Subject: Turbocharger with exhaust manifold for our 1.9 litre diesel

Hello,

We build a four-cylinder car diesel and need a turbocharger that comes with its exhaust manifold, ready to bolt on as one unit. We'll take 100,000 a year. Drivers complain of weak pull at low revs, so we want useful boost from 1,500 rpm and 1.5 bar at the rated 4,000 rpm. The engine runs to 4,500 rpm.

Exhaust gas reaches 760 °C and 2.5 bar. The rotor must be good for 200,000 rpm, which we reach at altitude. Air under the bonnet reaches 120 °C. Oil comes at 2 to 4 bar through an M10 x 1 connection and must fall back to the sump by gravity, through a way of at least 10 mm bore. There is no coolant for the unit. Our controller supplies up to 0.6 bar of vacuum through a 4 mm hose; that must cover the whole control range. If vacuum is lost, boost must drop.

The head face is vertical, with four 30 mm ports at 90 mm pitch and eight M8 studs in two rows 68 mm apart. Apart from the drain pipe, nothing may stand more than 180 mm out from it. Complete mass: 11 kg at most.

Other connections:
- exhaust pipe: V-band flange, 71 mm outside
- exhaust recirculation pipe: 28 mm bore, two M8 at 56 mm, face leaning 45°
- intake duct 70 mm bore, boost hose 54 mm bore
- sump port: 17 mm, two M8 at 45 mm, about 260 mm below the port line and 205 mm out from the head face
- two M6 points for our heat shield

You have the usual machining, forging, press, welding, heat-treatment and plating shops, with foundries, moulders, powder-metal firms and catalogue suppliers to call on.

Regards,
Engine purchasing

# The design

**What the engine asks of the gas side**

At 4,000 rpm the engine breathes 2.7 times what it does at 1,500. A fixed nozzle small enough for the low end would have to send much of the gas past the wheel at the top. I choose movable vanes: they narrow the passages at low flow and open for high flow, and no gas has to bypass the wheel.

At rated power the air flow is about 0.15 kg/s (1.9 litres, 4,000 rpm, cooled charge at 2.5 bar absolute). Through a 36 mm compressor inlet that is some 136 m/s, which is moderate. Compression to 2.5 times takes about 125 kJ/kg at 72 % efficiency. A 49 mm wheel gives that near 165,000 rpm, and the rest of the speed range is for thin air. The turbine wheel is 43 mm.

**Fitting the unit within 180 mm of the head**

The shaft runs parallel to the manifold's log, 109 mm from its axis. Straight out from the head, the compressor's rim (61 mm radius) would reach 200 mm. Level with the log, it would reach 31 mm behind the head face. Swung 35° out from the head face, the shaft lies 93 mm out; the unit then reaches 161 mm and its compressor rim clears the head by 29 mm.

Manifold and turbine housing are one ductile iron casting. Only 27 mm separates log and scroll, so two 11 mm flanges would leave 5 mm for nuts, and the joint would sit in 760 °C gas. The price is an intricate casting, scrapped as a whole if one passage fails.

**Moving nine vanes together**

Nine vanes turn on a 29 mm radius between the housing wall and a nozzle ring. Three ground spacers hold these 8 mm apart, which leaves the 7.86 mm vanes 0.14 mm of side play. Nine vanes and eleven turbine blades share no factor, so the blades don't all pass vanes at once. The ring is 0.25 mm smaller in radius than its seat, because 316 outgrows iron by about 0.18 mm there (44 mm x 5.5e-6 x 740 K). A ring 90 K hotter than its seat would use up the rest, so the warm-up has to be worked out.

Each vane has an arm in a notch of one unison ring, which runs on three rollers. A crank turns the ring. The rod's 12 mm travel swings a 21 mm lever through 33°, the ring through 7.7° and the vanes through 28°.

Vacuum closes the vanes and a spring opens them, so a leak lowers boost. The other way round, a split hose would leave the vanes closed. The diaphragm's mean radius is 31.5 mm, or 3,100 mm². The spring has 3.8 mm wire and three working coils: about 8 N/mm, or 96 N over the stroke. Preloaded to 0.2 bar, it ends its travel a little above 0.5 bar. A full 0.6 bar pulls about 190 N, and I size the linkage for all of it. At the crank's pin that becomes 363 N (190 x 21 / 11).

**Carrying 200,000 rpm on oil**

An 8 mm shaft at that speed gives 1.6 million mm·rpm, beyond ordinary steel ball bearings. I use a pinned bronze sleeve with an oil film inside (0.04 mm on the diameter) and another outside (0.06 mm) for damping. A sintered bronze thrust bearing with four 0.025 mm ramps on each face holds the rotor both ways, with 0.06 mm end play between hardened steel faces.

**Keeping heat from the oil without coolant**

A stainless heat shroud closes the gap behind the turbine wheel. A hollow at the weld takes away 40 % of the metal path into the shaft (4 mm radius out of 6.35). The cored oil room reaches round the shaft between the hot nose and the sleeve.

**Oil in and out**

The drain falls all the way, at its flattest about 30° below level. The hot iron moves the turbocharger by about 1 mm (109 mm x 12e-6 x 740 K), which a rigid pipe would pass into its joints. Two corrugated lengths take it up. The feed has a steel pipe and a braided hose for the same reason, with a stay to keep the pipe from shaking.

**Making the pieces at 100,000 a year**

- Manifold and centre housing are sand cast round cores, then machined. They need draft, fillets and stock on the faces.
- The compressor housing is gravity die cast in A356 with 4 mm walls, and the backplate is die cast in A380. Iron would weigh 2.7 times as much.
- Wheels, nozzle ring, crank, rod end, drain flange and elbow are precision cast. Blade edges stay at 1.2 mm or more in steel and about 1 mm in aluminium, so that they fill.
- Vanes are metal injection moulded, which gives blade and axle in one.
- Arms, lever, unison ring, bracket and gaskets are stamped, so their webs are at least a thickness wide. Cans, piston and shroud are drawn.
- Nozzle spacers, rollers, crank bush and thrust bearing are sintered, then sized or ground where they fit.
- Shaft, rod and lever pin are headed from wire, with threads and grooves rolled.
- Fasteners, seal rings, O-rings, corrugated lengths, hose and banjo fittings are bought.

**Order of assembly**

1. Crank, lever, sleeve and shroud go into the centre housing. The welded rotor follows from the hot end.
2. Thrust parts, backplate and compressor wheel go on from the cold end. A left-hand nut clamps the wheel while a key holds the turbine's hexagon, and the core is balanced.
3. Nozzle ring, vanes and unison ring go into the manifold. The core follows, its crank pin entering a notch, and five M6 bolts with thick washers clamp it. Gas at 2.5 bar on the 106 mm pilot pushes 2.2 kN, or 440 N a bolt.
4. Compressor housing, drain, bracket, feed line and actuator follow. Two nuts set the rod and a screw sets the closed stop on a flow bench. The rubber inlet sleeve is last.

**Check against the brief**

- **Reach from the head, 180 mm:** met, 161 mm.
- **Mass, 11 kg:** about 9.5 kg by estimate; to be weighed.
- **Connections:** met except at the oil feed: V-band 71 mm, recirculation bore 28 mm, boost spigot 54 mm, sump face 257 mm down and 204 mm out. The 71 mm crown of the inlet sleeve seals the 70 mm duct. The engine end of the oil hose still needs an M10 x 1 hollow bolt and two washers, which the unit doesn't include yet; they must be added.
- **Vacuum, 0.6 bar:** against the spring alone, full travel takes a little over 0.5 bar. That leaves about 30 N at the rod for gas load and friction on the vanes; to be tested. Boost drops when vacuum is lost: to be tested. The spring pushes that way, but the stainless rollers may gall and hold the vanes closed. Before release they must change to a costlier cobalt alloy, and a hot endurance run must show the spring opening the vanes with the hose off.
- **Drain, 10 mm:** met; the narrowest bore is 13 mm.
- **Boost at 1,500 and 4,000 rpm:** to be tested.
- **200,000 rpm:** missed. An even turbine blade from 6.6 to 18.6 mm radius would carry 530 MPa at its root (ρω²(R² − r²)/2). Taper takes some off, but hot 316 bears only a fraction of that. I used the nozzle ring's alloy; this wheel needs a nickel alloy. The compressor wheel's bore carries an estimated 280 MPa, above the yield of A356 even when aged, so it needs a stronger casting alloy.
- **760 °C and 2.5 bar:** heat missed, pressure to be tested. Plain ductile iron scales and grows above about 650 °C; it must change to a silicon-molybdenum grade. The thick root of the scroll's tongue may hide a shrinkage void, so the first castings should be cut open there.
- **120 °C air:** to be tested. The nitrile inlet sleeve is at its limit, so it must become hydrogenated nitrile; both O-rings need temperature readings.
- **Vibration to 4,500 rpm (150 Hz firing):** to be tested. I estimate 250 Hz for the actuator on its bracket and just over 200 Hz for the feed pipe. Twice the firing rate meets both below 4,500 rpm, so they need stiffening or a stress sum.
- **Oil at 2 to 4 bar without coolant:** to be tested. First I must calculate the flow at 2 bar and the heat that soaks into the sleeve after a hot stop.

Other weak spots are still open. The unison ring has little in hand, an estimated 219 N at the rod against 190; hot fatigue may take that, so it needs a stronger alloy. Only three screws hold the nozzle ring, and the hot joint seals metal to metal; for both, the clamping force left when hot is yet to be found. Three of the compressor's bolt heads bear straight on 2.5 mm of the backplate's rim and need clamp plates. The drain's brazed laps need a shake test.

design.py (build123d, millimetres) builds the pieces and their assembly, and ends with product, the parts list, where each made piece names the folder of its shop programs. Its other words: bodies: what moves as one, the first standing still; joins: how the copies of a body hold; joints: a tree, each at 0 in the pose drawn; flexible: thin and springy; stops: copies that meet at the end of a range; loops: pins that close a linkage; springs: their two ends; order: each copy with the way it comes from, and how far; show: about six seconds of the product at work; stands: false if it is held, hung or bolted down; mounted: what a wall, door or bench holds; along: threaded on before the wire is fixed; slings: cloth or cord fast to two bodies; part_of: the larger machine; yearly: how many are made in a year; spec: the ratings, loads, sizes and flows of such a product. Part 1 of 2:

FILE: design.py
"""Variable-nozzle turbocharger, cast in one with its exhaust manifold."""

from functools import cache
from math import asin, cos, degrees, hypot, radians, sin, tan

from build123d import *


CUT = Mode.SUBTRACT
LEAD, NIP = 0.3, 0.2  # chamfer at close fits; how far a clamped flange stands proud of its housing
X, Y, Z = Vector(1, 0, 0), Vector(0, 1, 0), Vector(0, 0, 1)


def polar(r, angle, z=0):
    return Vector(r * cos(radians(angle)), r * sin(radians(angle)), z)


def spaced(count, first):
    return [first + 360 * k / count for k in range(count)]


# Manifold: x runs along the log, z = 0 is the head face
LOG_Z, LOG_R, LOG_ENDS, IRON_WALL = 30, 25, (-158, 154), 5.5
PORTS, PORT_D, RUNNER_D = [-140 + 90 * k for k in range(4)], 30, 46  # head face of the engine
FLANGE_T, STUD_SEAT, STUD_BOSS_D, STUD_ROW = 11, 13, 15.5, 34
STUDS = [(-137.5, -STUD_ROW, 11), (-43, -STUD_ROW, 11), (33, -STUD_ROW, 9.5), (147, -STUD_ROW, 11),
         (-160, STUD_ROW, 11), (-62, STUD_ROW, 11), (52, STUD_ROW, 11), (138, STUD_ROW, 11)]  # x, y, hole for an M8 stud; the small one locates
STUD_RELIEFS = [21] + [20] * 7  # room for a socket; the first lies under the EGR flange
FLANGE = [(-149, -47, 4), (-132, -47, 4), (-127, -41, 4), (-84, -41, 4), (-70, -32, 4), (-60, -32, 4), (-51, -48, 4), (-37, -48, 4), (-30, -27, 6),
          (17, -27, 6), (26, -49, 4), (40, -49, 4), (53, -27, 6), (80, -27, 4), (88, -40, 4), (112, -40, 4), (122, -48, 4), (153, -48, 6), (159, -36, 10),
          (162, 0, 30), (162, 28, 10), (150, 31, 3), (147, 43, 7), (129, 43, 7), (123, 26, 4), (67, 26, 4), (61, 43, 7), (43, 43, 7), (37, 26, 4),
          (-47, 26, 4), (-53, 43, 7), (-71, 43, 7), (-77, 26, 4), (-145, 26, 4), (-151, 43, 7), (-170, 43, 7), (-168, 16, 4), (-176, 10, 5), (-176, -8, 8), (-156, -28, 8)]
EGR = Plane((-151, -5, 45), x_dir=(1, 2.1, 1), z_dir=(-1, 0, 1))
EGR_BORE, EGR_PITCH, EGR_R, EGR_EAR, EGR_T = 28, 56, 22, 10, 22
SHIELD_BOSSES, SHIELD_BOSS_D = [Vector(-76, -41, 40), Vector(0, 149, 140)], 21  # M6, for the engine's heat shield

# Turbine housing, in the frame of the core: z along the shaft, x toward the oil drain
CLOCK, REACH = 35, 109  # the shaft, seen from the log
CORE = Plane(Vector(0, 0, LOG_Z) + Vector(0, REACH, 0).rotate(Axis.X, CLOCK), x_dir=Y.rotate(Axis.X, CLOCK), z_dir=X)
SCROLL_R, SCROLL_CENTRE, SCROLL_Z, SCROLL_ROUND, NECK_R, THROAT_R = 60, polar(7, 65), (-28, 22), 16.5, 19, 8
VBAND_R, VBAND_FACE, VBAND_RIM, VBAND_NECK = 35.5, -42, -39, 28  # V-band flange of the exhaust pipe
DRUM_R, JOINT, PILOT_R, HOT_FACE, CHAMBER_R = 59, 31, 53, 24, 51
HOT_BOLTS, HOT_THREAD, CLAMP_D, CLAMP_T = [polar(58, a, JOINT) for a in spaced(5, 36)], 12.5, 17, 3  # thick washers clamp the centre housing's flange
KEY_ANGLE, KEY_Z = 130, 28  # the dowel that clocks the centre housing
TONGUE_R, TONGUE_W, TONGUE_ANGLES, SHELF_R = 50.5, 7, (170, 250), 41.5
EXDUCER_R, TURBINE_R, TURBINE_BEND, TIP_GAP = 19, 21.5, 3, 0.4

# Nozzle and its linkage
VANE_WALL, NOZZLE_W, NOZZLE_T, NOZZLE_R, NOZZLE_BORE_R, SIDE_PLAY = 1, 8, 8, 44, 22, 0.07
NOZZLE_FACE = VANE_WALL + NOZZLE_W
NOZZLE_BACK = NOZZLE_FACE + NOZZLE_T
CRANK_ANGLE, CRANK_R, CRANK_ARM, LEVER_ARM, STROKE = 286, 36, 11, 21, 12
VANE_R, VANE_ANGLES, VANE_CHORD, VANE_OPEN, AXLE_D, AXLE_FLAT, AXLE_PLAY = 29, spaced(9, CRANK_ANGLE + 20), 19, 34, 4, 1.2, 0.08
ARM_Z, ARM_L, ARM_T, ARM_HUB_R, KNOB_D, NOTCH_W = NOZZLE_BACK + 0.3, 11, 2, 4.5, 5, 5.1
UNISON_R, UNISON_T, NOTCH_R, CRANK_NOTCH_R = (38, 50), 3, 43, 43.6
NOZZLE_SCREWS, SCREW_SEAT = [polar(37, a - 17) for a in VANE_ANGLES[::3]], NOZZLE_BACK - 5
ROLLER_R, ROLLER_PIN_SUNK, ROLLERS = 4.43, 5, [polar(33.5, a + 20) for a in VANE_ANGLES[1::3]]
HEAT_GROWTH = 0.25  # room round the nozzle ring, which grows more than the iron
SHROUD_SEAT, SHROUD_R, SHROUD_T, SHROUD_NIP = 12, 24.4, 0.6, 0.2
# At rest the vanes stand open: each link is turned back from its middle by half its swing
LEVER_SWING = degrees(asin(STROKE / 2 / LEVER_ARM))
CRANK_PIN = Vector(CRANK_R, 0) + polar(CRANK_ARM, LEVER_SWING)
RING_SWING = degrees(asin(CRANK_PIN.Y / CRANK_PIN.length))
VANE_SWING = RING_SWING + degrees(asin(VANE_R / ARM_L * sin(radians(RING_SWING))))

# Centre housing and bearings
NOSE, NOSE_R, COLD_FLANGE, COLD_JOINT, COLD_R, BARREL_R = 14.6, 24, 57, 66, 36.5, 25
BORE_D, JOURNAL_D, STUB_D, SLEEVE_Z, SLEEVE_LAND, SHOULDER = 13, 8, 5, (26.5, 55), 5.5, 56
THRUST_Z, THRUST_R, THRUST_HUB_R, THRUST_FLANGE_R, END_PLAY = (57.5, 61), 19, 4.5, 7.5, 0.06
PADS, RAMP_R, RAMP_W, RAMP_ANGLE, RAMP_DEPTH = spaced(4, 15), 5.5, 3, 50, 0.025  # the taper lands of the thrust bearing
THRUST_DOWEL, THRUST_NIP, GALLERY_R, OILWAY_D, OILWAY_Z, SLEEVE_PIN = polar(14, 260), 0.04, 12, 1.4, 47.5, Vector(10.6, 0, 47.5)
DEFLECTOR_R, DEFLECTOR_T, DEFLECTOR_Z, FLINGER_R, FLINGER_Z, GUTTER_R = 17, 0.5, 62.8, 7, (63.7, 64.5), 15.5
OIL_Z, FEED_ANGLE, FEED_SEAT, DRAIN_SEAT, DRAIN_BORE, DRAIN_PITCH = 50, 150, 32.5, 37, 13, 38
PLATE_SCREWS = [polar(30.5, a) for a in (20, 110, 200, 280)]  # one is out of step, so the backplate fits one way
CRANK, CRANK_D, CRANK_FLATS, BUSH_D, CRANK_BOSS_TOP, LEVER_Z, LEVER_T, LEVER_R = polar(CRANK_R, CRANK_ANGLE), 6, 4.5, 10, 40, 41, 3, 6.75
STOP_LUG, STOP_Y = (19.5, 25.5), -42
CORD, CORD_W, CORD_DEPTH, OIL_SEAL_R = 2, 2.7, 1.5, 23.5  # O-rings and their grooves

# Rotor
WELD_Z, HUB_R, HUB_END, SEAL_BORE_D, SHAFT_END = 14.5, 6.35, 23.5, 10, 102
TURBINE_Z, TURBINE_HEX, DAM_R, DAM_DEPTH = (-11, 10.8), 10, 4, 2.5  # a hollow behind the weld keeps the wheel's heat from the shaft
HOT_RING_Z, SLINGER_Z, COLD_RING_Z, RING_W, RING_WALL = 18.5, 21.2, 65.9, 1.2, 0.6
WHEEL_HUB, WHEEL_BACK, WHEEL_NOSE, WHEEL_R, INDUCER_R, WHEEL_BEND = 68, 71, 94, 24.5, 18.5, 6
SUPERBACK = [(5.5, WHEEL_HUB), (13, WHEEL_BACK, 12)]  # the hub stands out behind the disc and unloads the bore

# Compressor
DIFFUSER, DIFFUSER_W, PLATE_R, RIM_R, RIM_TOP = 72, 3.5, 57.5, 61, 78
COLD_BOLTS = [polar(62, a, COLD_JOINT) for a in spaced(5, 44)]
PRY_ANGLE, PRY_W, PRY_DEPTH = 85, 12, 2
VOLUTE_R, VOLUTE_ANGLES, VOLUTE_BORES, SLOT_R, ALU_WALL = 43, (115, -205), (3, 13), (36.5, 46.5), 4
OUTLET_ANGLE, ELBOW_R, OUTLET_Z, OUTLET_R, SPIGOT_R, SPIGOT = 161, 25, 82, 22.5, 27, (47, 79)  # the spigot is measured from the elbow
OUTLET = Plane(polar(VOLUTE_R + ELBOW_R, VOLUTE_ANGLES[1], OUTLET_Z) + polar(ELBOW_R, OUTLET_ANGLE - 90), x_dir=Z, z_dir=polar(1, OUTLET_ANGLE))
GROOVES, GROOVE_W, GROOVE_DEPTH, SPIGOT_LEAD = [SPIGOT[0] + 0.8 + 1.5 * k for k in range(17)], 0.8, 0.6, 6
PAD_ANGLE, PAD_TOP = 47, 96
COLD_DOWEL, COLD_DOWEL_D, COLD_DOWEL_SUNK = polar(50.5, PAD_ANGLE, DIFFUSER), 2.5, 5  # clocks the housing and the actuator, midway between scroll and O-ring
INLET_NECK_R, INLET_R, INLET_Z, SLEEVE_R, SLEEVE_END = 33, 30, (105, 122), 34, 142
RIB_Z, RIB_H, STRETCH = (114, 117), 0.8, 0.3  # the sleeve's rib lies in a groove of the spigot
INLET_CONE = [(26, INLET_Z[0] + 1, 20), (INLET_R - 3.2, INLET_Z[1] + 1)]

# Actuator
ROD_ANGLE, CAN_AT, ROD_Z, ROD_D, ROD_TIP, ROD_THREAD = -10, 74, 51.5, 5, -46, 25
CAN_R, CAN_RIM_R, CAN_RIM_Z, CAN_TOP, CAN_T, CAN_STUDS, CAN_VENTS = 36, 42.5, 26, 47, 1, 18, 25
COLLAR_Z, PISTON_Z, PISTON_R, DIAPHRAGM_T, BRACKET_T, GUIDE_D, NIPPLE_Z = 4.5, 7, 28, 1.2, 3, 9, 35.5
SPRING_D, SPRING_WIRE, SPRING_L = 48, 3.8, CAN_TOP - PISTON_Z - 2 * CAN_T
LIP_Z = CAN_RIM_Z + 4 * CAN_T
LOWER_CAN = [(GUIDE_D / 2 + 0.1, 2), (9.5, 2, 2), (13, 0, 3), (CAN_R, 0, 5), (CAN_R, CAN_RIM_Z, 2), (CAN_RIM_R, CAN_RIM_Z, 1.9), (CAN_RIM_R, LIP_Z, 1.9), (CAN_RIM_R - 3.5, LIP_Z)]
UPPER_CAN = [(CAN_RIM_R - 2, LIP_Z - CAN_T), (CAN_R - 2, LIP_Z - CAN_T, 2), (CAN_R - 2, CAN_TOP, 9), (0, CAN_TOP)]
PISTON = [(ROD_D / 2 + 0.1, PISTON_Z), (PISTON_R, PISTON_Z, 3.8), (PISTON_R, PISTON_Z + 13)]
DIAPHRAGM = [(3.5, PISTON_Z - 1.1), (PISTON_R + 1.2, PISTON_Z - 1.1, 4.5), (CAN_R - 1.5, CAN_RIM_Z + 0.9, 2.5), (CAN_RIM_R - 2, CAN_RIM_Z + 0.9)]
CRANK_ON_ROD = polar(CRANK_R, CRANK_ANGLE - ROD_ANGLE)
ROD_Y, EYE_X = CRANK_ON_ROD.Y - LEVER_ARM * (1 + cos(radians(LEVER_SWING))) / 2, CRANK_ON_ROD.X - STROKE / 2
EYE_T, PIN_D, ROD_BOSS, ROD_ARM, ROD_NUT = 3.5, 5, (26, 32), (6.5, 12), 4.7
BRACKET_Y, BRACKET_LOW, BRACKET_CORNER = (ROD_Y - 26, -11), 41, 13  # the corner is cut off for the drain bolt's socket
BRACKET_BOLTS = [p.rotate(Axis.Z, -ROD_ANGLE) for p in COLD_BOLTS[3:]]
BRACKET_BEND = CAN_AT - 2 * BRACKET_T
BRACKET = [(BRACKET_BEND, BRACKET_Y[1]), (50, BRACKET_Y[1], 6), (38, -36, 20), (14, -50, 20), (-9, -52, 3), (-9, -71, 6), (30, BRACKET_Y[0], 10), (BRACKET_BEND, BRACKET_Y[0])]

# Oil lines; a route is a list of (straight, twist, radius, angle)
TUBE_D, TUBE_WALL, LAP, GASKET_T, OVAL_T, DRAIN_NECK, DRAIN_RUN = 16, 1, 4, 0.5, 5, 18, 64
DRAIN_OVAL, SUMP_OVAL = (DRAIN_PITCH, 11, 6.5), (45, 16, 9)  # pitch, radius, radius of the ears
DRAIN_BEAD, SUMP_BEAD, BEAD_H = 17, 21, 0.25  # the gaskets' beads, which the bolts press flat
NEAR_BELLOWS, FAR_BELLOWS = [(LAP + 16, 0, 32, 53), (LAP, 0, 0, 0)], [(LAP, 0, 26, -76), (LAP, 0, 0, 0)]
ELBOW_L, ELBOW_TURN, SUMP_FACE, TAB_W, TAB_LIP = 20, (9, -20, 82), 14.5, 5, 2.5
BANJO_W, BANJO_D, BANJO_NECK, WASHER_T = 10, 17, 18, 1  # DIN 7642 eye for an M10 x 1 hollow bolt
PIPE_D, FEED_PIPE = 8, [(44, 0, 20, 85), (62, -90, 20, 90), (18.5, 0, 0, 0)]  # under the housings
STAY_W, STAY_T, STAY_LOW = 16, 2.5, OIL_Z - 4  # ties the pipe to a bolt of the bracket
HOSE_D, HOSE, FERRULE_L = 11, [(69, 0, 450, -8), (48, 0, 0, 0)], 25
CRIMP, BARB_D, SOCKET_L, STEM_NECK = 0.25, 8.6, 7, 10  # the ferrule squeezes the hose behind a barb on its stem


def outline(points):
    """A polygon; a third number rounds that corner."""
    with BuildSketch() as sketch:
        Polygon(*[p[:2] for p in points], align=None)
        for x, y, *radius in points:
            if radius:
                fillet(sketch.vertices().sort_by_distance((x, y, 0))[0], radius[0])
    face = sketch.face()
    return face if face.normal_at().Z > 0 else -face


def turned(points, plane=Plane.XY, mode=Mode.ADD):
    """Revolves an (r, z) outline about the plane's normal."""
    return revolve(plane.location * Rot(90, 0, 0) * outline(points), Axis(plane.origin, plane.z_dir), mode=mode)


def post(at, along, d, length, mode=Mode.ADD):
    """A cylinder that starts at a point."""
    add(Solid.make_cylinder(d / 2, length, Plane(at, z_dir=along)), mode=mode)


def tapped(at, along, d, pitch, depth):
    """A blind thread over its deeper core hole."""
    post(at, along, d, depth, CUT)
    post(at, along, d - pitch, depth + 2 * pitch, CUT)


def other_side(points, t):
    """The line that runs t to the left of an outline with rounded corners."""
    ways = [(Vector(b[:2]) - Vector(a[:2])).normalized() for a, b in zip(points, points[1:])]
    side = []
    for p, a, b in zip(points, [ways[0], *ways], [*ways, ways[-1]]):
        q = Vector(p[:2]) + Z.cross(a + b) * (t / (1 + a.dot(b)))
        side.append((q.X, q.Y, *[r - t if a.cross(b).Z > 0 else r + t for r in p[2:]]))
    return side


def drawn(points, t):
    """A round shell of even thickness."""
    return turned(points + other_side(points, t)[::-1])


def belt(a, ra, b, rb):
    """Two circles and the straight flanks between them."""
    a, b = Vector(a), Vector(b)
    way, lean = (b - a).normalized(), asin((ra - rb) / (b - a).length)
    left, right = (way * sin(lean) + Z.cross(way) * (side * cos(lean)) for side in (1, -1))
    return Face(Wire([Edge.make_three_point_arc(a + left * ra, a - way * ra, a + right * ra), Edge.make_line(a + right * ra, b + right * rb),
                      Edge.make_three_point_arc(b + right * rb, b + way * rb, b + left * rb), Edge.make_line(b + left * rb, a + left * ra)]))


def oval(pitch, r, ear):
    """A two-bolt flange, long along x."""
    with BuildSketch() as sketch:
        add([belt((0, 0), r, (side * pitch / 2, 0), ear) for side in (1, -1)])
    return sketch.face()


def lobed(r, places, d, blend):
    """A disc with a blended boss at each place."""
    with BuildSketch() as sketch:
        Circle(r)
        with Locations([(p.X, p.Y) for p in places]):
            Circle(d / 2)
        fillet([v for v in sketch.vertices() if abs(hypot(v.X, v.Y) - r) < 0.01 and min(hypot(v.X - p.X, v.Y - p.Y) for p in places) < d], blend)
    return sketch.face()


def route(steps):
    """The centre line of a pipe that starts along z, and the place at its end. A bend goes toward -y."""
    edges, place = [], Location()
    for straight, twist, radius, angle in steps:
        edges.append(place * Edge.make_line((0, 0, 0), (0, 0, straight)))
        place = place * Pos(0, 0, straight) * Rot(0, 0, twist)
        if angle:
            arm = radius if angle > 0 else -radius
            places = [place * Pos(0, -arm) * Rot(angle * k / 2, 0, 0) * Pos(0, arm) for k in range(3)]
            edges.append(Edge.make_three_point_arc(*[p.position for p in places]))
            place = places[-1]
    return Wire(edges), place


def tube(steps, d, bore):
    sweep(Face(Wire.make_circle(d / 2), [Wire.make_circle(bore / 2)]), route(steps)[0])


def ring(r, big_r, low, high):
    return [(r, low), (big_r, low), (big_r, high), (r, high)]


def revolved(points):
    """A piece that is nothing but its outline, turned."""
    with BuildPart() as part:
        turned(points)
    return part.part


def roof(plane, z, side, reach):
    """Drafts a face that lies across the shaft by 1.2 degrees, both ways from the mould's parting."""
    low = z - side * reach * tan(radians(1.2))
    extrude(plane * Plane.YZ * outline([(-reach, low), (0, z), (reach, low), (reach, z + 2 * side), (-reach, z + 2 * side)]), reach, both=True, mode=CUT)


def on_core(at):
    return CORE.from_local_coords(Vector(at))


# ---------------------------------------------------------------- Manifold and turbine housing
def scroll(wall):
    """Scroll and neck, less a wall: the neck runs onto the top of the scroll."""
    big, small, log_centre = SCROLL_R - wall, NECK_R - wall, Vector(-REACH, 0)
    span = SCROLL_CENTRE - log_centre
    top = degrees(asin(span.Y / span.length) + asin((big - small) / span.length)) + 90
    throat = 180 + degrees(asin((SCROLL_CENTRE.Y + NECK_R + THROAT_R) / (SCROLL_R + THROAT_R)))
    with BuildPart() as part:
        with BuildSketch(CORE.offset(SCROLL_Z[0] + wall)):
            with BuildLine():
                rim = ThreePointArc([SCROLL_CENTRE + polar(big, a) for a in (top, 0, throat)])
                under = JernArc(rim @ 1, rim % 1, THROAT_R + wall, 270 - throat)
                end = ThreePointArc([log_centre + polar(small, a) for a in (270, 180, top)])
                Line(under @ 1, end @ 0)
                Line(end @ 1, rim @ 0)
            make_face()
        extrude(amount=SCROLL_Z[1] - SCROLL_Z[0] - 2 * wall)
        fillet(part.edges().filter_by(Axis.X, reverse=True), SCROLL_ROUND - wall)
    return part.part


def log(r, ends):
    turned([(0, ends[0]), (r, ends[0], r - 3), (r, ends[1], r - 3), (0, ends[1])], Plane((0, 0, LOG_Z), x_dir=-Z, z_dir=X))


def head_flange():
    """The flange, and the foot that carries the ports up into the log."""
    with BuildPart() as part:
        extrude(outline(FLANGE), FLANGE_T)
        with BuildSketch(Plane.XY.offset(FLANGE_T - 1)) as foot:
            with Locations(((PORTS[0] + PORTS[-1]) / 2, 0)):
                Rectangle(PORTS[-1] - PORTS[0], RUNNER_D - 4)
            with Locations([(x, 0) for x in (*PORTS[:-1], LOG_ENDS[1] - RUNNER_D / 2 - 1)]):
                Circle(RUNNER_D / 2)
            fillet(foot.vertices().filter_by(lambda v: abs(abs(v.Y) - RUNNER_D / 2 + 2) < 0.01), 15)
        extrude(amount=LOG_Z - FLANGE_T)
        fillet(part.edges(Select.NEW), 2)
        fillet(part.faces().filter_by(Plane.XY).sort_by(Axis.Z)[1].outer_wire().edges(), 1.5)
    return part.part


@cache
def manifold_body():
    near, far = SHIELD_BOSSES
    boss = extrude(Pos(near) * belt((0, 0), SHIELD_BOSS_D / 2, (0, 30), SHIELD_BOSS_D / 2 + 1), FLANGE_T - 2 - near.Z, mode=Mode.PRIVATE)
    with BuildPart() as egr:
        extrude(EGR * oval(EGR_PITCH, EGR_R, EGR_EAR), -EGR_T)
        fillet(egr.faces().sort_by(Axis(EGR.origin, EGR.z_dir))[0].edges(), 8)
    with BuildPart() as drum:
        extrude(CORE.offset(JOINT) * lobed(DRUM_R, HOT_BOLTS, 15, 12), -28)
        fillet(drum.edges().group_by(Axis.X)[0], 6)
    with BuildPart() as part:
        log(LOG_R, LOG_ENDS)
        for solid, blend in ((egr.part, 3), (scroll(0), 19), (drum.part, 4), (boss, 3)):
            add(solid)
            fillet(part.edges(Select.NEW), blend)
        extrude(EGR * oval(EGR_PITCH, EGR_R + 1, EGR_EAR + 1), 9, mode=CUT)
        roof(CORE, SCROLL_Z[0] - 0.12, -1, 72)
        add(head_flange())
        add([Solid.make_cylinder(STUD_BOSS_D / 2, STUD_SEAT - 1, Plane((x, y, 1))) for x, y, _ in STUDS])
        turned([(0, 0), (SHIELD_BOSS_D / 2, 0), (SHIELD_BOSS_D / 2, -13, 14), (SHIELD_BOSS_D / 2 + 3, -22, 5), (5, -34, 4), (0, -34)], Plane(far))
        extrude(CORE.offset(-4) * outline([(50, -14), (95, -9, 3), (95, -3), (89, -3), (89, 0), (50, 0)]), 9.5)  # support lug
        turned([(0, VBAND_FACE), (VBAND_R, VBAND_FACE), (VBAND_R, VBAND_RIM), (VBAND_NECK, VBAND_RIM + VBAND_R - VBAND_NECK), (VBAND_NECK, 0), (0, 0)], CORE)
        with BuildSketch(CORE.offset(JOINT - 1.5)):  # pad for the serial number
            SlotArc(Edge.make_circle(DRUM_R - 1, start_angle=54, end_angle=90), 5)
        extrude(amount=-9)
    return part.part

@cache
def manifold_passages():
    """Ports, log, neck and scroll with its tongue"""
    with BuildPart() as part:
        add(scroll(IRON_WALL))
        turned([(0, -30), (27, -30), (26, -10, 6), (SHELF_R, -8.5, 4), (SHELF_R, VANE_WALL), (0, VANE_WALL)], CORE, CUT)
        turned([(0, NOZZLE_FACE + 2), (DRUM_R + 7, NOZZLE_FACE + 2), (DRUM_R + 21, SCROLL_Z[1] - IRON_WALL + 0.5), (0, JOINT)], CORE, CUT)  # the roof, which keeps the bolts' holes blind
        with BuildSketch(CORE.offset(SCROLL_Z[0])):
            SlotArc(Edge.make_circle(TONGUE_R, start_angle=TONGUE_ANGLES[0], end_angle=TONGUE_ANGLES[1]), TONGUE_W)
        extrude(amount=SCROLL_Z[1] - SCROLL_Z[0], mode=CUT)
        with BuildSketch(CORE.offset(SCROLL_Z[0])):  # under the shelf, the tongue winds on to the hub
            SlotArc(Edge.make_three_point_arc(polar(TONGUE_R - 0.5, TONGUE_ANGLES[0] + 3), polar(38, 150), polar(24, 115)), TONGUE_W - 1)
        extrude(amount=VANE_WALL - 4 - SCROLL_Z[0], mode=CUT)
        log(LOG_R - IRON_WALL, (PORTS[0] - 14, LOG_ENDS[1] - IRON_WALL - 1))
        add([Solid.make_cylinder(PORT_D / 2, LOG_Z, Plane((x, 0, -1))) for x in PORTS])
        post(EGR.offset(1).origin, -EGR.z_dir, EGR_BORE, 21)
    return part.part


def turbine_bore(stock=0):
    """Outlet, wheel contour, nozzle seat, linkage chamber and pilot"""
    steps = [(EXDUCER_R, VANE_WALL, TURBINE_BEND), (NOZZLE_R, VANE_WALL), (NOZZLE_R, NOZZLE_BACK - 0.5), (CHAMBER_R, NOZZLE_BACK - 0.5),
             (CHAMBER_R, HOT_FACE), (PILOT_R, HOT_FACE), (PILOT_R, JOINT + 1), (stock, JOINT + 1)]
    outlet = [(0, VBAND_FACE - 1), (VBAND_NECK - 5.5, VBAND_FACE - 1), (EXDUCER_R + 1, -15), (EXDUCER_R - stock, -14 + stock)]
    return outlet + [(r - stock, z + stock, *radius) for r, z, *radius in steps]


@cache
def make_manifold():
    with BuildPart() as part:
        add(manifold_body())
        add(manifold_passages(), mode=CUT)
        turned(turbine_bore(), CORE, CUT)
        with BuildPart(mode=CUT):
            for (x, y, d), relief in zip(STUDS, STUD_RELIEFS):
                post((x, y, 0), Z, d, STUD_SEAT)
                post((x, y, STUD_SEAT), Z, relief, LOG_Z + LOG_R)
            for at in SHIELD_BOSSES:
                post(at, Z, 20, 10)  # spot face
            for at, along, d, pitch, depth in MANIFOLD_THREADS:
                post(at, along, d, depth)
                post(at, along, d - pitch, depth + 2 * pitch)
            extrude(CORE.offset(JOINT) * (Rot(0, 0, KEY_ANGLE) * Pos(PILOT_R + 3, 0) * Face.make_rect(14, 4.1)), KEY_Z - 2.5 - JOINT)
    return part.part


MANIFOLD_THREADS = ([(at, -Z, 6, 1, 10) for at in SHIELD_BOSSES] + [(EGR.from_local_coords((side * EGR_PITCH / 2, 0, 0)), -EGR.z_dir, 8, 1.25, 11) for side in (1, -1)]
                    + [(on_core(at), -X, 6, 1, HOT_THREAD) for at in HOT_BOLTS] + [(on_core(at + Z * VANE_WALL), -X, 4, 0.7, 12.5) for at in NOZZLE_SCREWS])


# ---------------------------------------------------------------- Nozzle
NOZZLE_RING = [(NOZZLE_BORE_R, NOZZLE_FACE), (NOZZLE_R - HEAT_GROWTH, NOZZLE_FACE), (NOZZLE_R - HEAT_GROWTH, NOZZLE_BACK), (SHROUD_R, NOZZLE_BACK), (SHROUD_R, SHROUD_SEAT), (NOZZLE_BORE_R, SHROUD_SEAT)]
SPACER = ring(2.15, 3.75, VANE_WALL, NOZZLE_FACE)
ROLLER = [(1.53, NOZZLE_BACK), (ROLLER_R, NOZZLE_BACK), (ROLLER_R, NOZZLE_BACK + UNISON_T + 0.25), (6, NOZZLE_BACK + UNISON_T + 0.25), (6, HOT_FACE - 0.25), (1.53, HOT_FACE - 0.25)]
SHROUD = [(SHROUD_R - 0.1, SHROUD_SEAT + SHROUD_T), (21, SHROUD_SEAT + SHROUD_T, 4), (10.5, NOSE + SHROUD_NIP, 4), (8, NOSE + SHROUD_NIP)]
BUSH = ring(CRANK_D / 2, (BUSH_D + 0.025) / 2, HOT_FACE, LEVER_Z - 0.2)  # pressed in, and shut in by crank and lever
PIN_TOP = ROD_Z + EYE_T / 2 + 0.25
LEVER_PIN = [(0, LEVER_Z), (PIN_D / 2, LEVER_Z), (PIN_D / 2, LEVER_Z + LEVER_T), (4, LEVER_Z + LEVER_T), (4, PIN_TOP - EYE_T - 0.5), (PIN_D / 2, PIN_TOP - EYE_T - 0.5), (PIN_D / 2, PIN_TOP),
             (2, PIN_TOP), (2, PIN_TOP + 0.75), (PIN_D / 2, PIN_TOP + 0.75), (PIN_D / 2, PIN_TOP + 2), (0, PIN_TOP + 2)]  # groove for a DIN 6799 clip


def axle(bore, low, high, stock):
    r = (bore - AXLE_PLAY) / 2
    turned([(0, low), (r + stock, low), (r + stock, high - LEAD - stock), (r - LEAD, high), (0, high)])


def make_nozzle_ring():
    with BuildPart() as part:
        turned(NOZZLE_RING)
        with Locations([polar(VANE_R, a, NOZZLE_BACK) for a in VANE_ANGLES]):
            Hole(AXLE_D / 2)
        with Locations([at + Z * NOZZLE_BACK for at in NOZZLE_SCREWS]):
            CounterBoreHole(2.25, 4, NOZZLE_BACK - SCREW_SEAT)
        with Locations([at + Z * NOZZLE_BACK for at in ROLLERS]):
            Hole(1.5, ROLLER_PIN_SUNK)
    return part.part


def make_vane(stock=0):
    """Its arm points along x."""
    with BuildPart() as part:
        with BuildSketch(Plane.XY.offset(NOZZLE_FACE - SIDE_PLAY).rotated((0, 0, 90 - VANE_OPEN + VANE_SWING))):
            add([belt((0, 0), 2.2, (VANE_CHORD / 2 - 1, 0), 1), belt((0, 0), 2.2, (0.6 - VANE_CHORD / 2, 0), 0.6)])
        extrude(amount=NOZZLE_W - 2 * SIDE_PLAY + stock, dir=-Z, taper=0.6)
        axle(AXLE_D, NOZZLE_FACE - SIDE_PLAY, ARM_Z + ARM_T, stock)
        with Locations((AXLE_FLAT, 0, ARM_Z)):
            Box(2, 6, 3, align=(Align.MIN, Align.CENTER, Align.MIN), mode=CUT)
    return part.part


def make_vane_arm():
    with BuildPart() as part:
        with BuildSketch(Plane.XY.offset(ARM_Z)) as sketch:
            add(belt((0, 0), ARM_HUB_R, (ARM_L, 0), 1))
            with Locations((ARM_L, 0)):
                Circle(KNOB_D / 2)
            fillet(sketch.vertices().filter_by_position(Axis.X, ARM_L - KNOB_D / 2, ARM_L - 1), 1)
            with BuildSketch(mode=CUT):
                Circle(AXLE_D / 2)
                split(bisect_by=Plane.YZ.offset(AXLE_FLAT + 0.03), keep=Keep.BOTTOM)
        extrude(amount=ARM_T)
    return part.part


def make_unison_ring():
    with BuildPart() as part:
        with BuildSketch(Plane.XY.offset(NOZZLE_BACK)):
            Circle(UNISON_R[1])
            Circle(UNISON_R[0], mode=CUT)
            with PolarLocations(NOTCH_R - 5, len(VANE_ANGLES), VANE_ANGLES[0]):
                SlotOverall(10, NOTCH_W, mode=CUT)
            with PolarLocations(CRANK_NOTCH_R + 6, 3, CRANK_ANGLE):  # any of the three takes the crank
                SlotOverall(12, NOTCH_W, mode=CUT)
        extrude(amount=UNISON_T)
    return part.part


def make_nozzle_spacer():
    return revolved(SPACER)


def make_roller():
    return revolved(ROLLER)


def make_crank_bush():
    return revolved(BUSH)


def make_crank(stock=0):
    """Its inner arm points along x; two flats drive the lever."""
    with BuildPart() as part:
        extrude(Pos(0, 0, HOT_FACE - 0.1) * belt((0, 0), 5.5, (CRANK_ARM, 0), 3.2), -3.2)
        turned([(0, 0), (KNOB_D / 2 - 0.5, 0), (KNOB_D / 2, 0.5), (KNOB_D / 2, 4), (0, 4)], Plane((CRANK_ARM, 0, NOZZLE_BACK + 0.2)))
        axle(CRANK_D, HOT_FACE - 1, LEVER_Z + LEVER_T, stock)
        with Locations(Pos(0, 0, LEVER_Z) * Rot(0, 0, ROD_ANGLE - 90 - CRANK_ANGLE)), GridLocations(0, CRANK_FLATS + 2, 1, 2):
            Box(8, 2, 4, align=(Align.CENTER, Align.CENTER, Align.MIN), mode=CUT)
    return part.part


def make_lever():
    with BuildPart() as part:
        with BuildSketch(Plane.XY.offset(LEVER_Z)):
            add(belt((0, 0), LEVER_R, (LEVER_ARM, 0), LEVER_R))
            with Locations((LEVER_ARM, 0)):
                Circle(PIN_D / 2 + 0.03, mode=CUT)
            with BuildSketch(mode=CUT):
                Circle(CRANK_D / 2)
                Rectangle(CRANK_D, CRANK_FLATS + 0.06, mode=Mode.INTERSECT)
        extrude(amount=LEVER_T)
    return part.part


def make_lever_pin():
    return revolved(LEVER_PIN)


def make_heat_shroud():
    """A disc spring between the centre housing's nose and the nozzle ring."""
    with BuildPart() as part:
        drawn(SHROUD, SHROUD_T)
    return part.part


# ---------------------------------------------------------------- Centre housing
FEED = Plane(polar(FEED_SEAT, FEED_ANGLE, OIL_Z), x_dir=polar(1, FEED_ANGLE + 90), z_dir=polar(1, FEED_ANGLE))
STOP_SEAT = Vector(STOP_LUG[1], STOP_Y, LEVER_Z + LEVER_T / 2)
DRAIN = Plane((DRAIN_SEAT, 0, OIL_Z), x_dir=Y, z_dir=X)
CENTRE_BORE = [(BORE_D / 2 + 0.8, NOSE), (BORE_D / 2, NOSE + 1.4), (BORE_D / 2, SLEEVE_Z[1] - LEAD), (BORE_D / 2 + LEAD, SLEEVE_Z[1]), (THRUST_FLANGE_R + 0.5, SLEEVE_Z[1]), (THRUST_FLANGE_R + 0.5, THRUST_Z[0]), (THRUST_R, THRUST_Z[0]),
               (THRUST_R, COLD_JOINT - LEAD), (THRUST_R + LEAD, COLD_JOINT)]
PILOT, FLANGE_TOP, FEED_PAD = PILOT_R - 0.03, JOINT + 1.5, [(-8.5, -8, 7.5), (19, -8.7), (19, 8.7), (-8.5, 8, 7.5)]  # the pad runs down to the mould's parting


def lug(x0, x1, y):
    """A rib that stands on the hot flange and is drafted from the mould's parting."""
    with BuildPart() as rib:
        extrude(Plane.XZ * outline([(x0, JOINT - 2), (x1, JOINT - 2), (x1, 48), (x0, 48)]), -y, taper=1.2)
        fillet(rib.edges().filter_by(Axis.X).sort_by_distance((x0, y, 48))[0], 4)
    add(rib.part)


@cache
def centre_body():
    with BuildPart() as part:
        turned([(0, NOSE), (NOSE_R, NOSE), (NOSE_R, HOT_FACE), (PILOT - LEAD, HOT_FACE), (PILOT, HOT_FACE + LEAD), (PILOT, FLANGE_TOP + 1.5), (0, FLANGE_TOP + 1.5)])
        roof(Plane.XY, FLANGE_TOP + 1.2, 1, 60)
        turned([(0, JOINT), (BARREL_R + 9, FLANGE_TOP), (BARREL_R, FLANGE_TOP + 3, 4), (BARREL_R, COLD_FLANGE - 1.5, 3), (COLD_R, COLD_FLANGE + 0.5, 2), (COLD_R, COLD_JOINT), (0, COLD_JOINT)])
        extrude(Plane.XZ * outline([(-0.5, JOINT - 2), (STOP_LUG[1] - 2, JOINT - 2), (STOP_LUG[1] - 2, CRANK_BOSS_TOP + 1), (-0.5, CRANK_BOSS_TOP + 1, 3)]), 44, taper=1.2)  # boss of the crank
        lug(STOP_LUG[0] - 1, STOP_LUG[1] + 1.5, STOP_Y - 4)
        lug(-6, 3, 48)  # spare, for the other hand of engine
        extrude(DRAIN * oval(*DRAIN_OVAL), STOP_LUG[0] - 6 - DRAIN_SEAT)
        extrude(FEED * outline(FEED_PAD), -16)
    return part.part


@cache
def centre_sump():
    """The cored room that gathers the oil from both ends of the sleeve. It runs all round the shaft's slinger, and parts the bearing from the hot nose"""
    (low, high), wall, floor = SLEEVE_Z, SLEEVE_PIN.X + 0.9, SLINGER_Z + 0.3
    with BuildPart() as part:
        with BuildSketch(Plane.XZ.rotated((0, 0, -45))):
            add(outline([(4, floor), (16, floor, 2), (19.5, 34), (19.5, THRUST_Z[0]), (17, THRUST_Z[0] + 2.5), (5, THRUST_Z[0] + 2.5), (5, high), (wall, high, 1), (wall, low, 1), (4, low)]))
        revolve(axis=Axis.Z, revolution_arc=90)
        turned([(0, floor), (14, floor, 2), (14, low, 2), (0, low)])
        post(DRAIN.offset(1).origin, -X, DRAIN_BORE, DRAIN_SEAT - 14)
    return part.part


@cache
def make_centre_housing():
    with BuildPart() as part:
        add(centre_body())
        add(centre_sump(), mode=CUT)
        turned([(0, NOSE), *CENTRE_BORE, (0, COLD_JOINT)], mode=CUT)
        turned(ring(OIL_SEAL_R - CORD_W / 2, OIL_SEAL_R + CORD_W / 2, COLD_JOINT - CORD_DEPTH, COLD_JOINT), mode=CUT)
        with Locations(Plane(CRANK + Z * HOT_FACE, z_dir=-Z)):
            CounterSinkHole(BUSH_D / 2, BUSH_D / 2 + 0.5, LEVER_Z - HOT_FACE, 90)
        for at in HOT_BOLTS:
            post(at + Z * NIP, Z, CLAMP_D + 3, 5, CUT)
        for at in PLATE_SCREWS:
            tapped(at + Z * COLD_JOINT, -Z, 4, 0.7, 11)
        for side in (1, -1):
            tapped(DRAIN.origin + Y * side * DRAIN_PITCH / 2, -X, 6, 1, 10.5)
        extrude(FEED * Face.make_rect(60, 20), 10, mode=CUT)
        tapped(FEED.origin, -FEED.z_dir, 10, 1, 12)
        post(polar(FEED_SEAT, FEED_ANGLE, OILWAY_Z), -FEED.z_dir, 3, FEED_SEAT, CUT)
        post(polar(GALLERY_R, FEED_ANGLE, THRUST_Z[0]), -Z, 2, THRUST_Z[0] - OILWAY_Z, CUT)
        post(THRUST_DOWEL + Z * THRUST_Z[0], -Z, 2, 4, CUT)
        post(SLEEVE_PIN, -X, 3, SLEEVE_PIN.X, CUT)
        post(SLEEVE_PIN, X, 6, 3, CUT)  # the pin's head stops here
        post(STOP_SEAT, X, 10, 2, CUT)
        post(STOP_SEAT, -X, 4, 7, CUT)
        post(polar(PILOT_R, KEY_ANGLE, KEY_Z), polar(-1, KEY_ANGLE), 4, 8, CUT)
    return part.part


# ---------------------------------------------------------------- Rotor and bearings
def ring_groove(r, z):
    return [(r, z), (r - RING_WALL - 0.1, z), (r - RING_WALL - 0.1, z + RING_W + 0.1), (r, z + RING_W + 0.1)]


JOURNAL_R, STUB_R, SPACER_END = JOURNAL_D / 2 - 0.02, STUB_D / 2 - 0.003, THRUST_Z[1] + END_PLAY / 2
SHAFT = [(0, WELD_Z + DAM_DEPTH), (DAM_R - 1, WELD_Z + DAM_DEPTH), (DAM_R, WELD_Z), (HUB_R, WELD_Z), *ring_groove(HUB_R, HOT_RING_Z), *ring_groove(HUB_R, SLINGER_Z), (HUB_R, HUB_END),
         (JOURNAL_R, HUB_END + 1.5), (JOURNAL_R, SHOULDER - LEAD), (JOURNAL_R - LEAD, SHOULDER), (STUB_R, SHOULDER),
         (STUB_R, WHEEL_NOSE - 2), (STUB_D / 2, WHEEL_NOSE - 2), (STUB_D / 2, SHAFT_END - 0.5), (STUB_D / 2 - 0.5, SHAFT_END), (0, SHAFT_END)]
SLEEVE_OUT, OIL_RELIEF, OIL_SQUARE = BORE_D / 2 - 0.03, 0.5, 6.2  # the corners of a square broach cut four oil grooves in the bore
OILWAY = polar(THRUST_R - 0.1, FEED_ANGLE, sum(THRUST_Z) / 2)
THRUST_SPACER = [(STUB_D / 2, SHOULDER), (THRUST_FLANGE_R, SHOULDER), (THRUST_FLANGE_R, THRUST_Z[0] - END_PLAY / 2), (THRUST_HUB_R, THRUST_Z[0] - END_PLAY / 2), (THRUST_HUB_R, SPACER_END), (STUB_D / 2, SPACER_END)]
COLLAR_R = SEAL_BORE_D / 2 - 0.15
THRUST_COLLAR = [(STUB_D / 2, SPACER_END), (THRUST_FLANGE_R, SPACER_END), (THRUST_FLANGE_R, DEFLECTOR_Z - 0.4), (COLLAR_R, DEFLECTOR_Z - 0.4), (COLLAR_R, FLINGER_Z[0]), (FLINGER_R, FLINGER_Z[0]),
                 (FLINGER_R, FLINGER_Z[1]), (COLLAR_R, FLINGER_Z[1]), *ring_groove(COLLAR_R, COLD_RING_Z), (COLLAR_R, WHEEL_HUB), (STUB_D / 2, WHEEL_HUB)]
DEFLECTOR = [(COLLAR_R + 0.45, DEFLECTOR_Z), (9.5, DEFLECTOR_Z, 1), (12, THRUST_Z[1], 1.5), (DEFLECTOR_R - 0.2, THRUST_Z[1])]
DEFLECTOR_MOUTH = [(0, COLLAR_R + 0.45), (3, COLLAR_R + 0.45), (5.5, THRUST_FLANGE_R + 0.5), (DEFLECTOR_R + 1, THRUST_FLANGE_R + 0.5)]
DEFLECTOR_MOUTH += [(x, -y) for x, y in DEFLECTOR_MOUTH[::-1]]
DRIP_LIP, DEFLECTOR_SEAT = FLINGER_Z[1] + 0.4, THRUST_Z[1] + DEFLECTOR_T + 0.05
GUTTER = [(6.3, DRIP_LIP), (7.5, DRIP_LIP + 1, 1), (GUTTER_R - 0.2, DRIP_LIP + 1, 1.5), (GUTTER_R, DEFLECTOR_SEAT)]  # leads what the flinger throws round the seal, to the drain
BACKPLATE_BACK = [(SEAL_BORE_D / 2, DRIP_LIP + 0.7), (SEAL_BORE_D / 2 + 0.4, DRIP_LIP), *GUTTER, (DEFLECTOR_R, DEFLECTOR_SEAT), (DEFLECTOR_R, THRUST_Z[1] - THRUST_NIP), (THRUST_R - 0.03 - LEAD, THRUST_Z[1] - THRUST_NIP),
                  (THRUST_R - 0.03, THRUST_Z[1] - THRUST_NIP + LEAD), (THRUST_R - 0.03, COLD_JOINT), (PLATE_R - 0.05, COLD_JOINT)]
BACKPLATE_FRONT = [(PLATE_R - 0.05, DIFFUSER - CORD_DEPTH), (PLATE_R - CORD_W, DIFFUSER - CORD_DEPTH), (PLATE_R - CORD_W, DIFFUSER), (WHEEL_R + 0.5, DIFFUSER), (WHEEL_R + 0.5, WHEEL_BACK - 0.5),
                   *[(r + 0.3, z - 0.5) for r, z, *_ in SUPERBACK[::-1]], (SEAL_BORE_D / 2, WHEEL_HUB - 0.5)]
TURBINE_BLADES = 11  # no factor in common with the vanes
TURBINE_ROWS = [(-15, 52, 6.5, 2.4, 2), (-6, 18, 6.6, 2.5, 1.55), (-1, 7, 7.2, 2.6, 1.3), (4, 1, 9, 2.6, 1.25), (8, 0, 12, 2.3, 1.25), (12, 0, 16.5, 1.8, 1.25)]  # z, twist, hub radius, thickness at root and tip
WHEEL_ROWS = [(71.5, 0, 16, 2.6, 1.25), (76, -3, 16, 2.4, 1.25), (81, -11, 14, 2.2, 1.2), (86, -25, 10, 2.2, 1.4), (91, -46, 6, 2, 1.8)]  # z, twist, back-sweep, thickness at root and tip


def turbine_passage():
    """The room between two blades. Its round floor is the fillet of both, and scallops the back disc."""
    half, rim, sections = sin(radians(180 / TURBINE_BLADES)), TURBINE_R + 2, []
    for z, twist, hub, root, tip in TURBINE_ROWS:
        floor = (hub * half - root / 2) / (1 - half)
        sections.append(belt(polar(hub + floor, twist, z), floor, polar(rim, twist, z), rim * half - tip / 2).outer_wire())
    return Solid.make_loft(sections)

def make_turbine_wheel(stock=0):
    """The hexagon holds the rotor while its nut is tightened. The hexagon's end and the back are ground to balance; those cuts are left out"""
    (low, high), exducer, shroud, passage = TURBINE_Z, EXDUCER_R - TIP_GAP + stock, VANE_WALL + TIP_GAP - stock, turbine_passage()
    with BuildPart() as part:
        turned([(0, WELD_Z + stock), (HUB_R + stock, WELD_Z + stock), (HUB_R + stock, high + 2.2, 1.2), (15, high), (TURBINE_R + stock, high), (TURBINE_R + stock, low + 2), (6, low - 1, 3.5), (6, low - 4.5), (0, low - 4.5)])
        turned([(exducer, low - 1), (exducer, shroud, TURBINE_BEND + TIP_GAP - stock), (30, shroud), (30, low - 1)], mode=CUT)
        add([passage.rotate(Axis.Z, a) for a in spaced(TURBINE_BLADES, 0)], mode=CUT)
        hexagon(TURBINE_HEX, low - 9, 5)
    return part.part


def blades(rows, first, count=6, hub=4.5, rim=26):
    """A compressor blade, which flares into the hub, and its copies. Its edges are square"""
    sections = []
    for z, twist, sweep_back, root, tip in rows:
        spine = [(hub + (rim - hub) * k / 4, twist + sweep_back * (k / 4) ** 2, tip + (root - tip) * (1 - k / 4) ** 2) for k in range(5)]
        left, right = ([polar(r, a + side * degrees(t / 2 / r), z) for r, a, t in spine] for side in (1, -1))
        sections.append(Wire([Edge.make_spline(left), Edge.make_line(left[-1], right[-1]), Edge.make_spline(right[::-1]), Edge.make_line(right[0], left[0])]))
    return [Solid.make_loft(sections).rotate(Axis.Z, a) for a in spaced(count, first)]


def make_compressor_wheel(stock=0):
    """Its nose and its back are cut to balance; those cuts are left out"""
    with BuildPart() as part:
        add(blades(WHEEL_ROWS, 0))
        add(blades(WHEEL_ROWS[:-1], 30))  # splitter blades
        roof = DIFFUSER + DIFFUSER_W - TIP_GAP + stock
        turned([(INDUCER_R - TIP_GAP + stock, 95), (INDUCER_R - TIP_GAP + stock, roof, WHEEL_BEND + TIP_GAP - stock), (32, roof), (32, 95)], mode=CUT)
        back = [(r, z - stock, *radius) for r, z, *radius in [(0, WHEEL_HUB), *SUPERBACK, (27, WHEEL_BACK)]]
        turned([*back, (27, DIFFUSER), (6.5, DIFFUSER + 1, 15), (5.5, WHEEL_NOSE + stock), (0, WHEEL_NOSE + stock)])
        turned(ring(WHEEL_R + stock, 32, WHEEL_HUB, 95), mode=CUT)
        if not stock:
            post((0, 0, WHEEL_HUB), Z, STUB_D, WHEEL_NOSE - WHEEL_HUB, CUT)
    return part.part


def make_shaft():
    return revolved(SHAFT)


def lands(r, relief):
    """A side of the journal sleeve: a land at each end, and room for oil between them."""
    low, high = SLEEVE_Z
    return [(r, high), (r, high - SLEEVE_LAND), (r + relief, high - SLEEVE_LAND - 1.5), (r + relief, low + SLEEVE_LAND + 1.5), (r, low + SLEEVE_LAND), (r, low)]


def make_journal_sleeve():
    with BuildPart() as part:
        turned(lands(SLEEVE_OUT, -OIL_RELIEF) + lands(JOURNAL_D / 2, OIL_RELIEF)[::-1])
        extrude(Face.make_rect(OIL_SQUARE, OIL_SQUARE), SLEEVE_Z[1], mode=CUT)
        post(SLEEVE_PIN, -X, 3.2, 2 * BORE_D, CUT)  # takes the pin on one side and oil on the other
    return part.part


def thrust_outline():
    with BuildSketch() as sketch:
        Circle(THRUST_R - 0.1)
        Circle(THRUST_HUB_R + 0.4, mode=CUT)
        with PolarLocations(THRUST_HUB_R + 0.4, len(PADS), PADS[0]):
            SlotOverall(4, 1.6, mode=CUT)
        with Locations((18.5, 0)):
            RectangleRounded(20, 12, 3, mode=CUT)  # drain
        with Locations(THRUST_DOWEL):
            Circle(1.1, mode=CUT)
    return sketch.face()


def make_thrust_bearing():
    """Oil comes through the drilled way into the bore and the notches. From each notch a ramp rises to a land, the way the rotor turns, and wedges the oil."""
    start, end = polar(RAMP_R, 0), polar(RAMP_R, -RAMP_ANGLE)
    pad = SlotArc(Edge.make_circle(RAMP_R, start_angle=-RAMP_ANGLE, end_angle=0), RAMP_W, mode=Mode.PRIVATE)
    with BuildPart() as part:
        extrude(Pos(0, 0, THRUST_Z[0]) * thrust_outline(), THRUST_Z[1] - THRUST_Z[0], Z)
        for z, out in zip(THRUST_Z, (-Z, Z)):
            slope = Plane(end + Z * z, z_dir=out * (start - end).length + (start - end).normalized() * RAMP_DEPTH)
            ramp = extrude(Pos(0, 0, z) * pad, 1, both=True, mode=Mode.PRIVATE).split(slope)
            add([ramp.rotate(Axis.Z, a) for a in PADS], mode=CUT)
        post(OILWAY, polar(-1, FEED_ANGLE), OILWAY_D, THRUST_R, CUT)
        post(polar(GALLERY_R, FEED_ANGLE, THRUST_Z[0]), Z, 2, 2.2, CUT)
    return part.part


def make_oil_deflector():
    """It catches what the thrust face throws. Its mouth slides over the collar's neck, and faces the drain."""
    with BuildPart() as part:
        drawn(DEFLECTOR, DEFLECTOR_T)
        extrude(outline(DEFLECTOR_MOUTH), COLD_JOINT, mode=CUT)
        post(THRUST_DOWEL, Z, 2.2, COLD_JOINT, CUT)
    return part.part


def make_thrust_spacer():
    return revolved(THRUST_SPACER)


def make_thrust_collar():
    return revolved(THRUST_COLLAR)


def backplate_pockets():
    with BuildPart() as part:
        with BuildSketch(Plane.XY.offset(COLD_JOINT - 1)):
            for a in spaced(5, 44):
                SlotArc(Edge.make_circle(43.5, start_angle=a + 11, end_angle=a + 61), 10)
        extrude(amount=3.5, taper=8)
    return part.part


def make_backplate():
    with BuildPart() as part:
        turned(BACKPLATE_BACK + BACKPLATE_FRONT)
        add(backplate_pockets(), mode=CUT)
        with Locations([at + Z * DIFFUSER for at in PLATE_SCREWS]):
            CounterSinkHole(2.25, 4.6, counter_sink_angle=90)
        post(COLD_DOWEL, -Z, COLD_DOWEL_D + 0.1, 3.5, CUT)
    return part.part


# ---------------------------------------------------------------- Compressor housing
def volute_rows():
    """Centre, heading and bore radius: the scroll grows clockwise from the tongue, turns out through the elbow and widens into the outlet."""
    (first, last), (small, large), floor = VOLUTE_ANGLES, VOLUTE_BORES, DIFFUSER + 3
    rows = []
    for k in (-0.4, *range(13)):
        angle, r = first + (last - first) * k / 12, small + (large - small) * k / 12
        rows.append((polar(VOLUTE_R, angle, floor + r), angle - 90, r))
    pivot, turn = polar(VOLUTE_R + ELBOW_R, last), (OUTLET_ANGLE - last + 90) % 360
    for k, rise in ((1, 1), (2, 1.5), (3, 0)):
        rows.append((pivot - polar(ELBOW_R, last + turn * k / 3) + Z * (floor + large + rise), last - 90 + turn * k / 3, large + k))
    for along, z, r in ((15, 85, 17.5), (31, 83, 18.2), (SPIGOT[0] + 2, OUTLET_Z, OUTLET_R - ALU_WALL)):
        rows.append((OUTLET.offset(along).origin + Z * (z - OUTLET_Z), OUTLET_ANGLE, r))
    return rows


def volute(wall=0):
    """Scroll and elbow. With a wall, the scroll has a skirt: below its middle it runs straight down into the rim."""
    sections = []
    for k, (centre, heading, bore) in enumerate(volute_rows()):
        points = [polar(1, a) for a in spaced(16, 180)]
        if wall and k <= 13:
            points = [Vector(p.X, max(-1, min(1, 2.2 * p.Y)) * (1 - 0.04 * p.X)) if p.X < 0 else p for p in points]
        sections.append(Plane(centre, x_dir=Z, z_dir=polar(1, heading)) * Wire([Edge.make_spline([p * (bore + wall) for p in points], periodic=True)]))
    return [Solid.make_loft(sections[0 if wall else 1:14]), Solid.make_loft(sections[13:])]


def compressor_bore(stock=0):
    """Backplate seat, diffuser, wheel contour and inlet"""
    steps = [(stock, COLD_JOINT - 1), (PLATE_R, COLD_JOINT - 1), (PLATE_R, DIFFUSER), (SLOT_R[1] + stock, DIFFUSER)]
    contour = [(SLOT_R[1], RIM_TOP), (SLOT_R[0], RIM_TOP), (SLOT_R[0], DIFFUSER + DIFFUSER_W - stock), (INDUCER_R - stock, DIFFUSER + DIFFUSER_W - stock, WHEEL_BEND), (INDUCER_R - stock, WHEEL_NOSE - 1.6 * stock)]
    return [(r - stock, z - stock) for r, z in steps] + contour + INLET_CONE + [(0, INLET_Z[1] + 1)]


@cache
def compressor_body(stock=0):
    with BuildPart() as part:
        loft([Pos(0, 0, z) * lobed(RIM_R - draft, COLD_BOLTS, 14 - 2 * draft, 5 + draft) for z, draft in ((COLD_JOINT + NIP - stock, 0.4), (RIM_TOP, 0))], ruled=True)
        turned([(0, RIM_TOP), (51, RIM_TOP), (50, RIM_TOP + 3.5, 2), (INLET_NECK_R + 1, RIM_TOP + 3.5, 3), (INLET_NECK_R, INLET_Z[0]), (INLET_R, INLET_Z[0]), (INLET_R, INLET_Z[1] - 1), (INLET_R - 1, INLET_Z[1]), (0, INLET_Z[1])])
        with BuildPart() as pad:  # pad for the type plate
            extrude(Rot(0, 0, PAD_ANGLE) * Pos(0, 0, RIM_TOP) * outline([(24, -22), (55, -22, 3), (55, 17, 3), (42, 27, 3), (20, 22)]), PAD_TOP - RIM_TOP, taper=6)
            fillet(pad.edges().group_by(Axis.Z)[-1], 1)
            extrude(Rot(0, 0, PAD_ANGLE) * Pos(0, 0, PAD_TOP) * outline([(32, -16.5, 3), (49.5, -16.5, 3), (49.5, 14, 3), (41, 20.5, 3), (30, 19, 3)]), -13, taper=4, mode=CUT)
        add(volute(ALU_WALL))
        turned([(0, SPIGOT[0]), (SPIGOT_R, SPIGOT[0]), (SPIGOT_R, SPIGOT[1] - SPIGOT_LEAD), (SPIGOT_R - 1, SPIGOT[1]), (0, SPIGOT[1])], OUTLET)
        extrude(Rot(0, 0, 62) * Pos(33, 0, 80) * outline([(-4, -4.5), (4.5, -4.5, 2), (4.5, 4.5, 2), (-4, 4.5)]), 24, taper=2)  # lug beside the inlet
        extrude(OUTLET * Plane.XZ.offset(-OUTLET_R + 5) * outline([(-13, SPIGOT[0] - 4), (-13, SPIGOT[0]), (4, SPIGOT[0]), (4, SPIGOT[0] - 13, 2), (-4, SPIGOT[0] - 13, 2), (-4, SPIGOT[0] - 4)]), -9)  # hose stop
    return part.part


@cache
def compressor_passages():
    with BuildPart() as part:
        add(volute())
        turned([(0, SPIGOT[0] + 1), (OUTLET_R - ALU_WALL + 0.8, SPIGOT[0] + 1), (SPIGOT_R - 4.5, SPIGOT[1] + 1), (0, SPIGOT[1] + 1)], OUTLET)
    return part.part


@cache
def make_compressor_housing():
    with BuildPart() as part:
        add(compressor_body())
        add(compressor_passages(), mode=CUT)
        turned(compressor_bore(), mode=CUT)
        with BuildPart(mode=CUT):
            turned(ring(INLET_R - RIB_H, INLET_R + 1, *RIB_Z))
            for z in GROOVES:
                turned(ring(SPIGOT_R - GROOVE_DEPTH, SPIGOT_R + 1, z, z + GROOVE_W), OUTLET)
            for at in COLD_BOLTS:
                post(at, Z, 6, RIM_TOP - COLD_JOINT)
            post(COLD_DOWEL, Z, COLD_DOWEL_D, COLD_DOWEL_SUNK)
            extrude(Rot(0, 0, PRY_ANGLE) * Pos(RIM_R, 0, COLD_JOINT) * Face.make_rect(12, PRY_W), NIP + PRY_DEPTH)  # for a pry bar
    return part.part
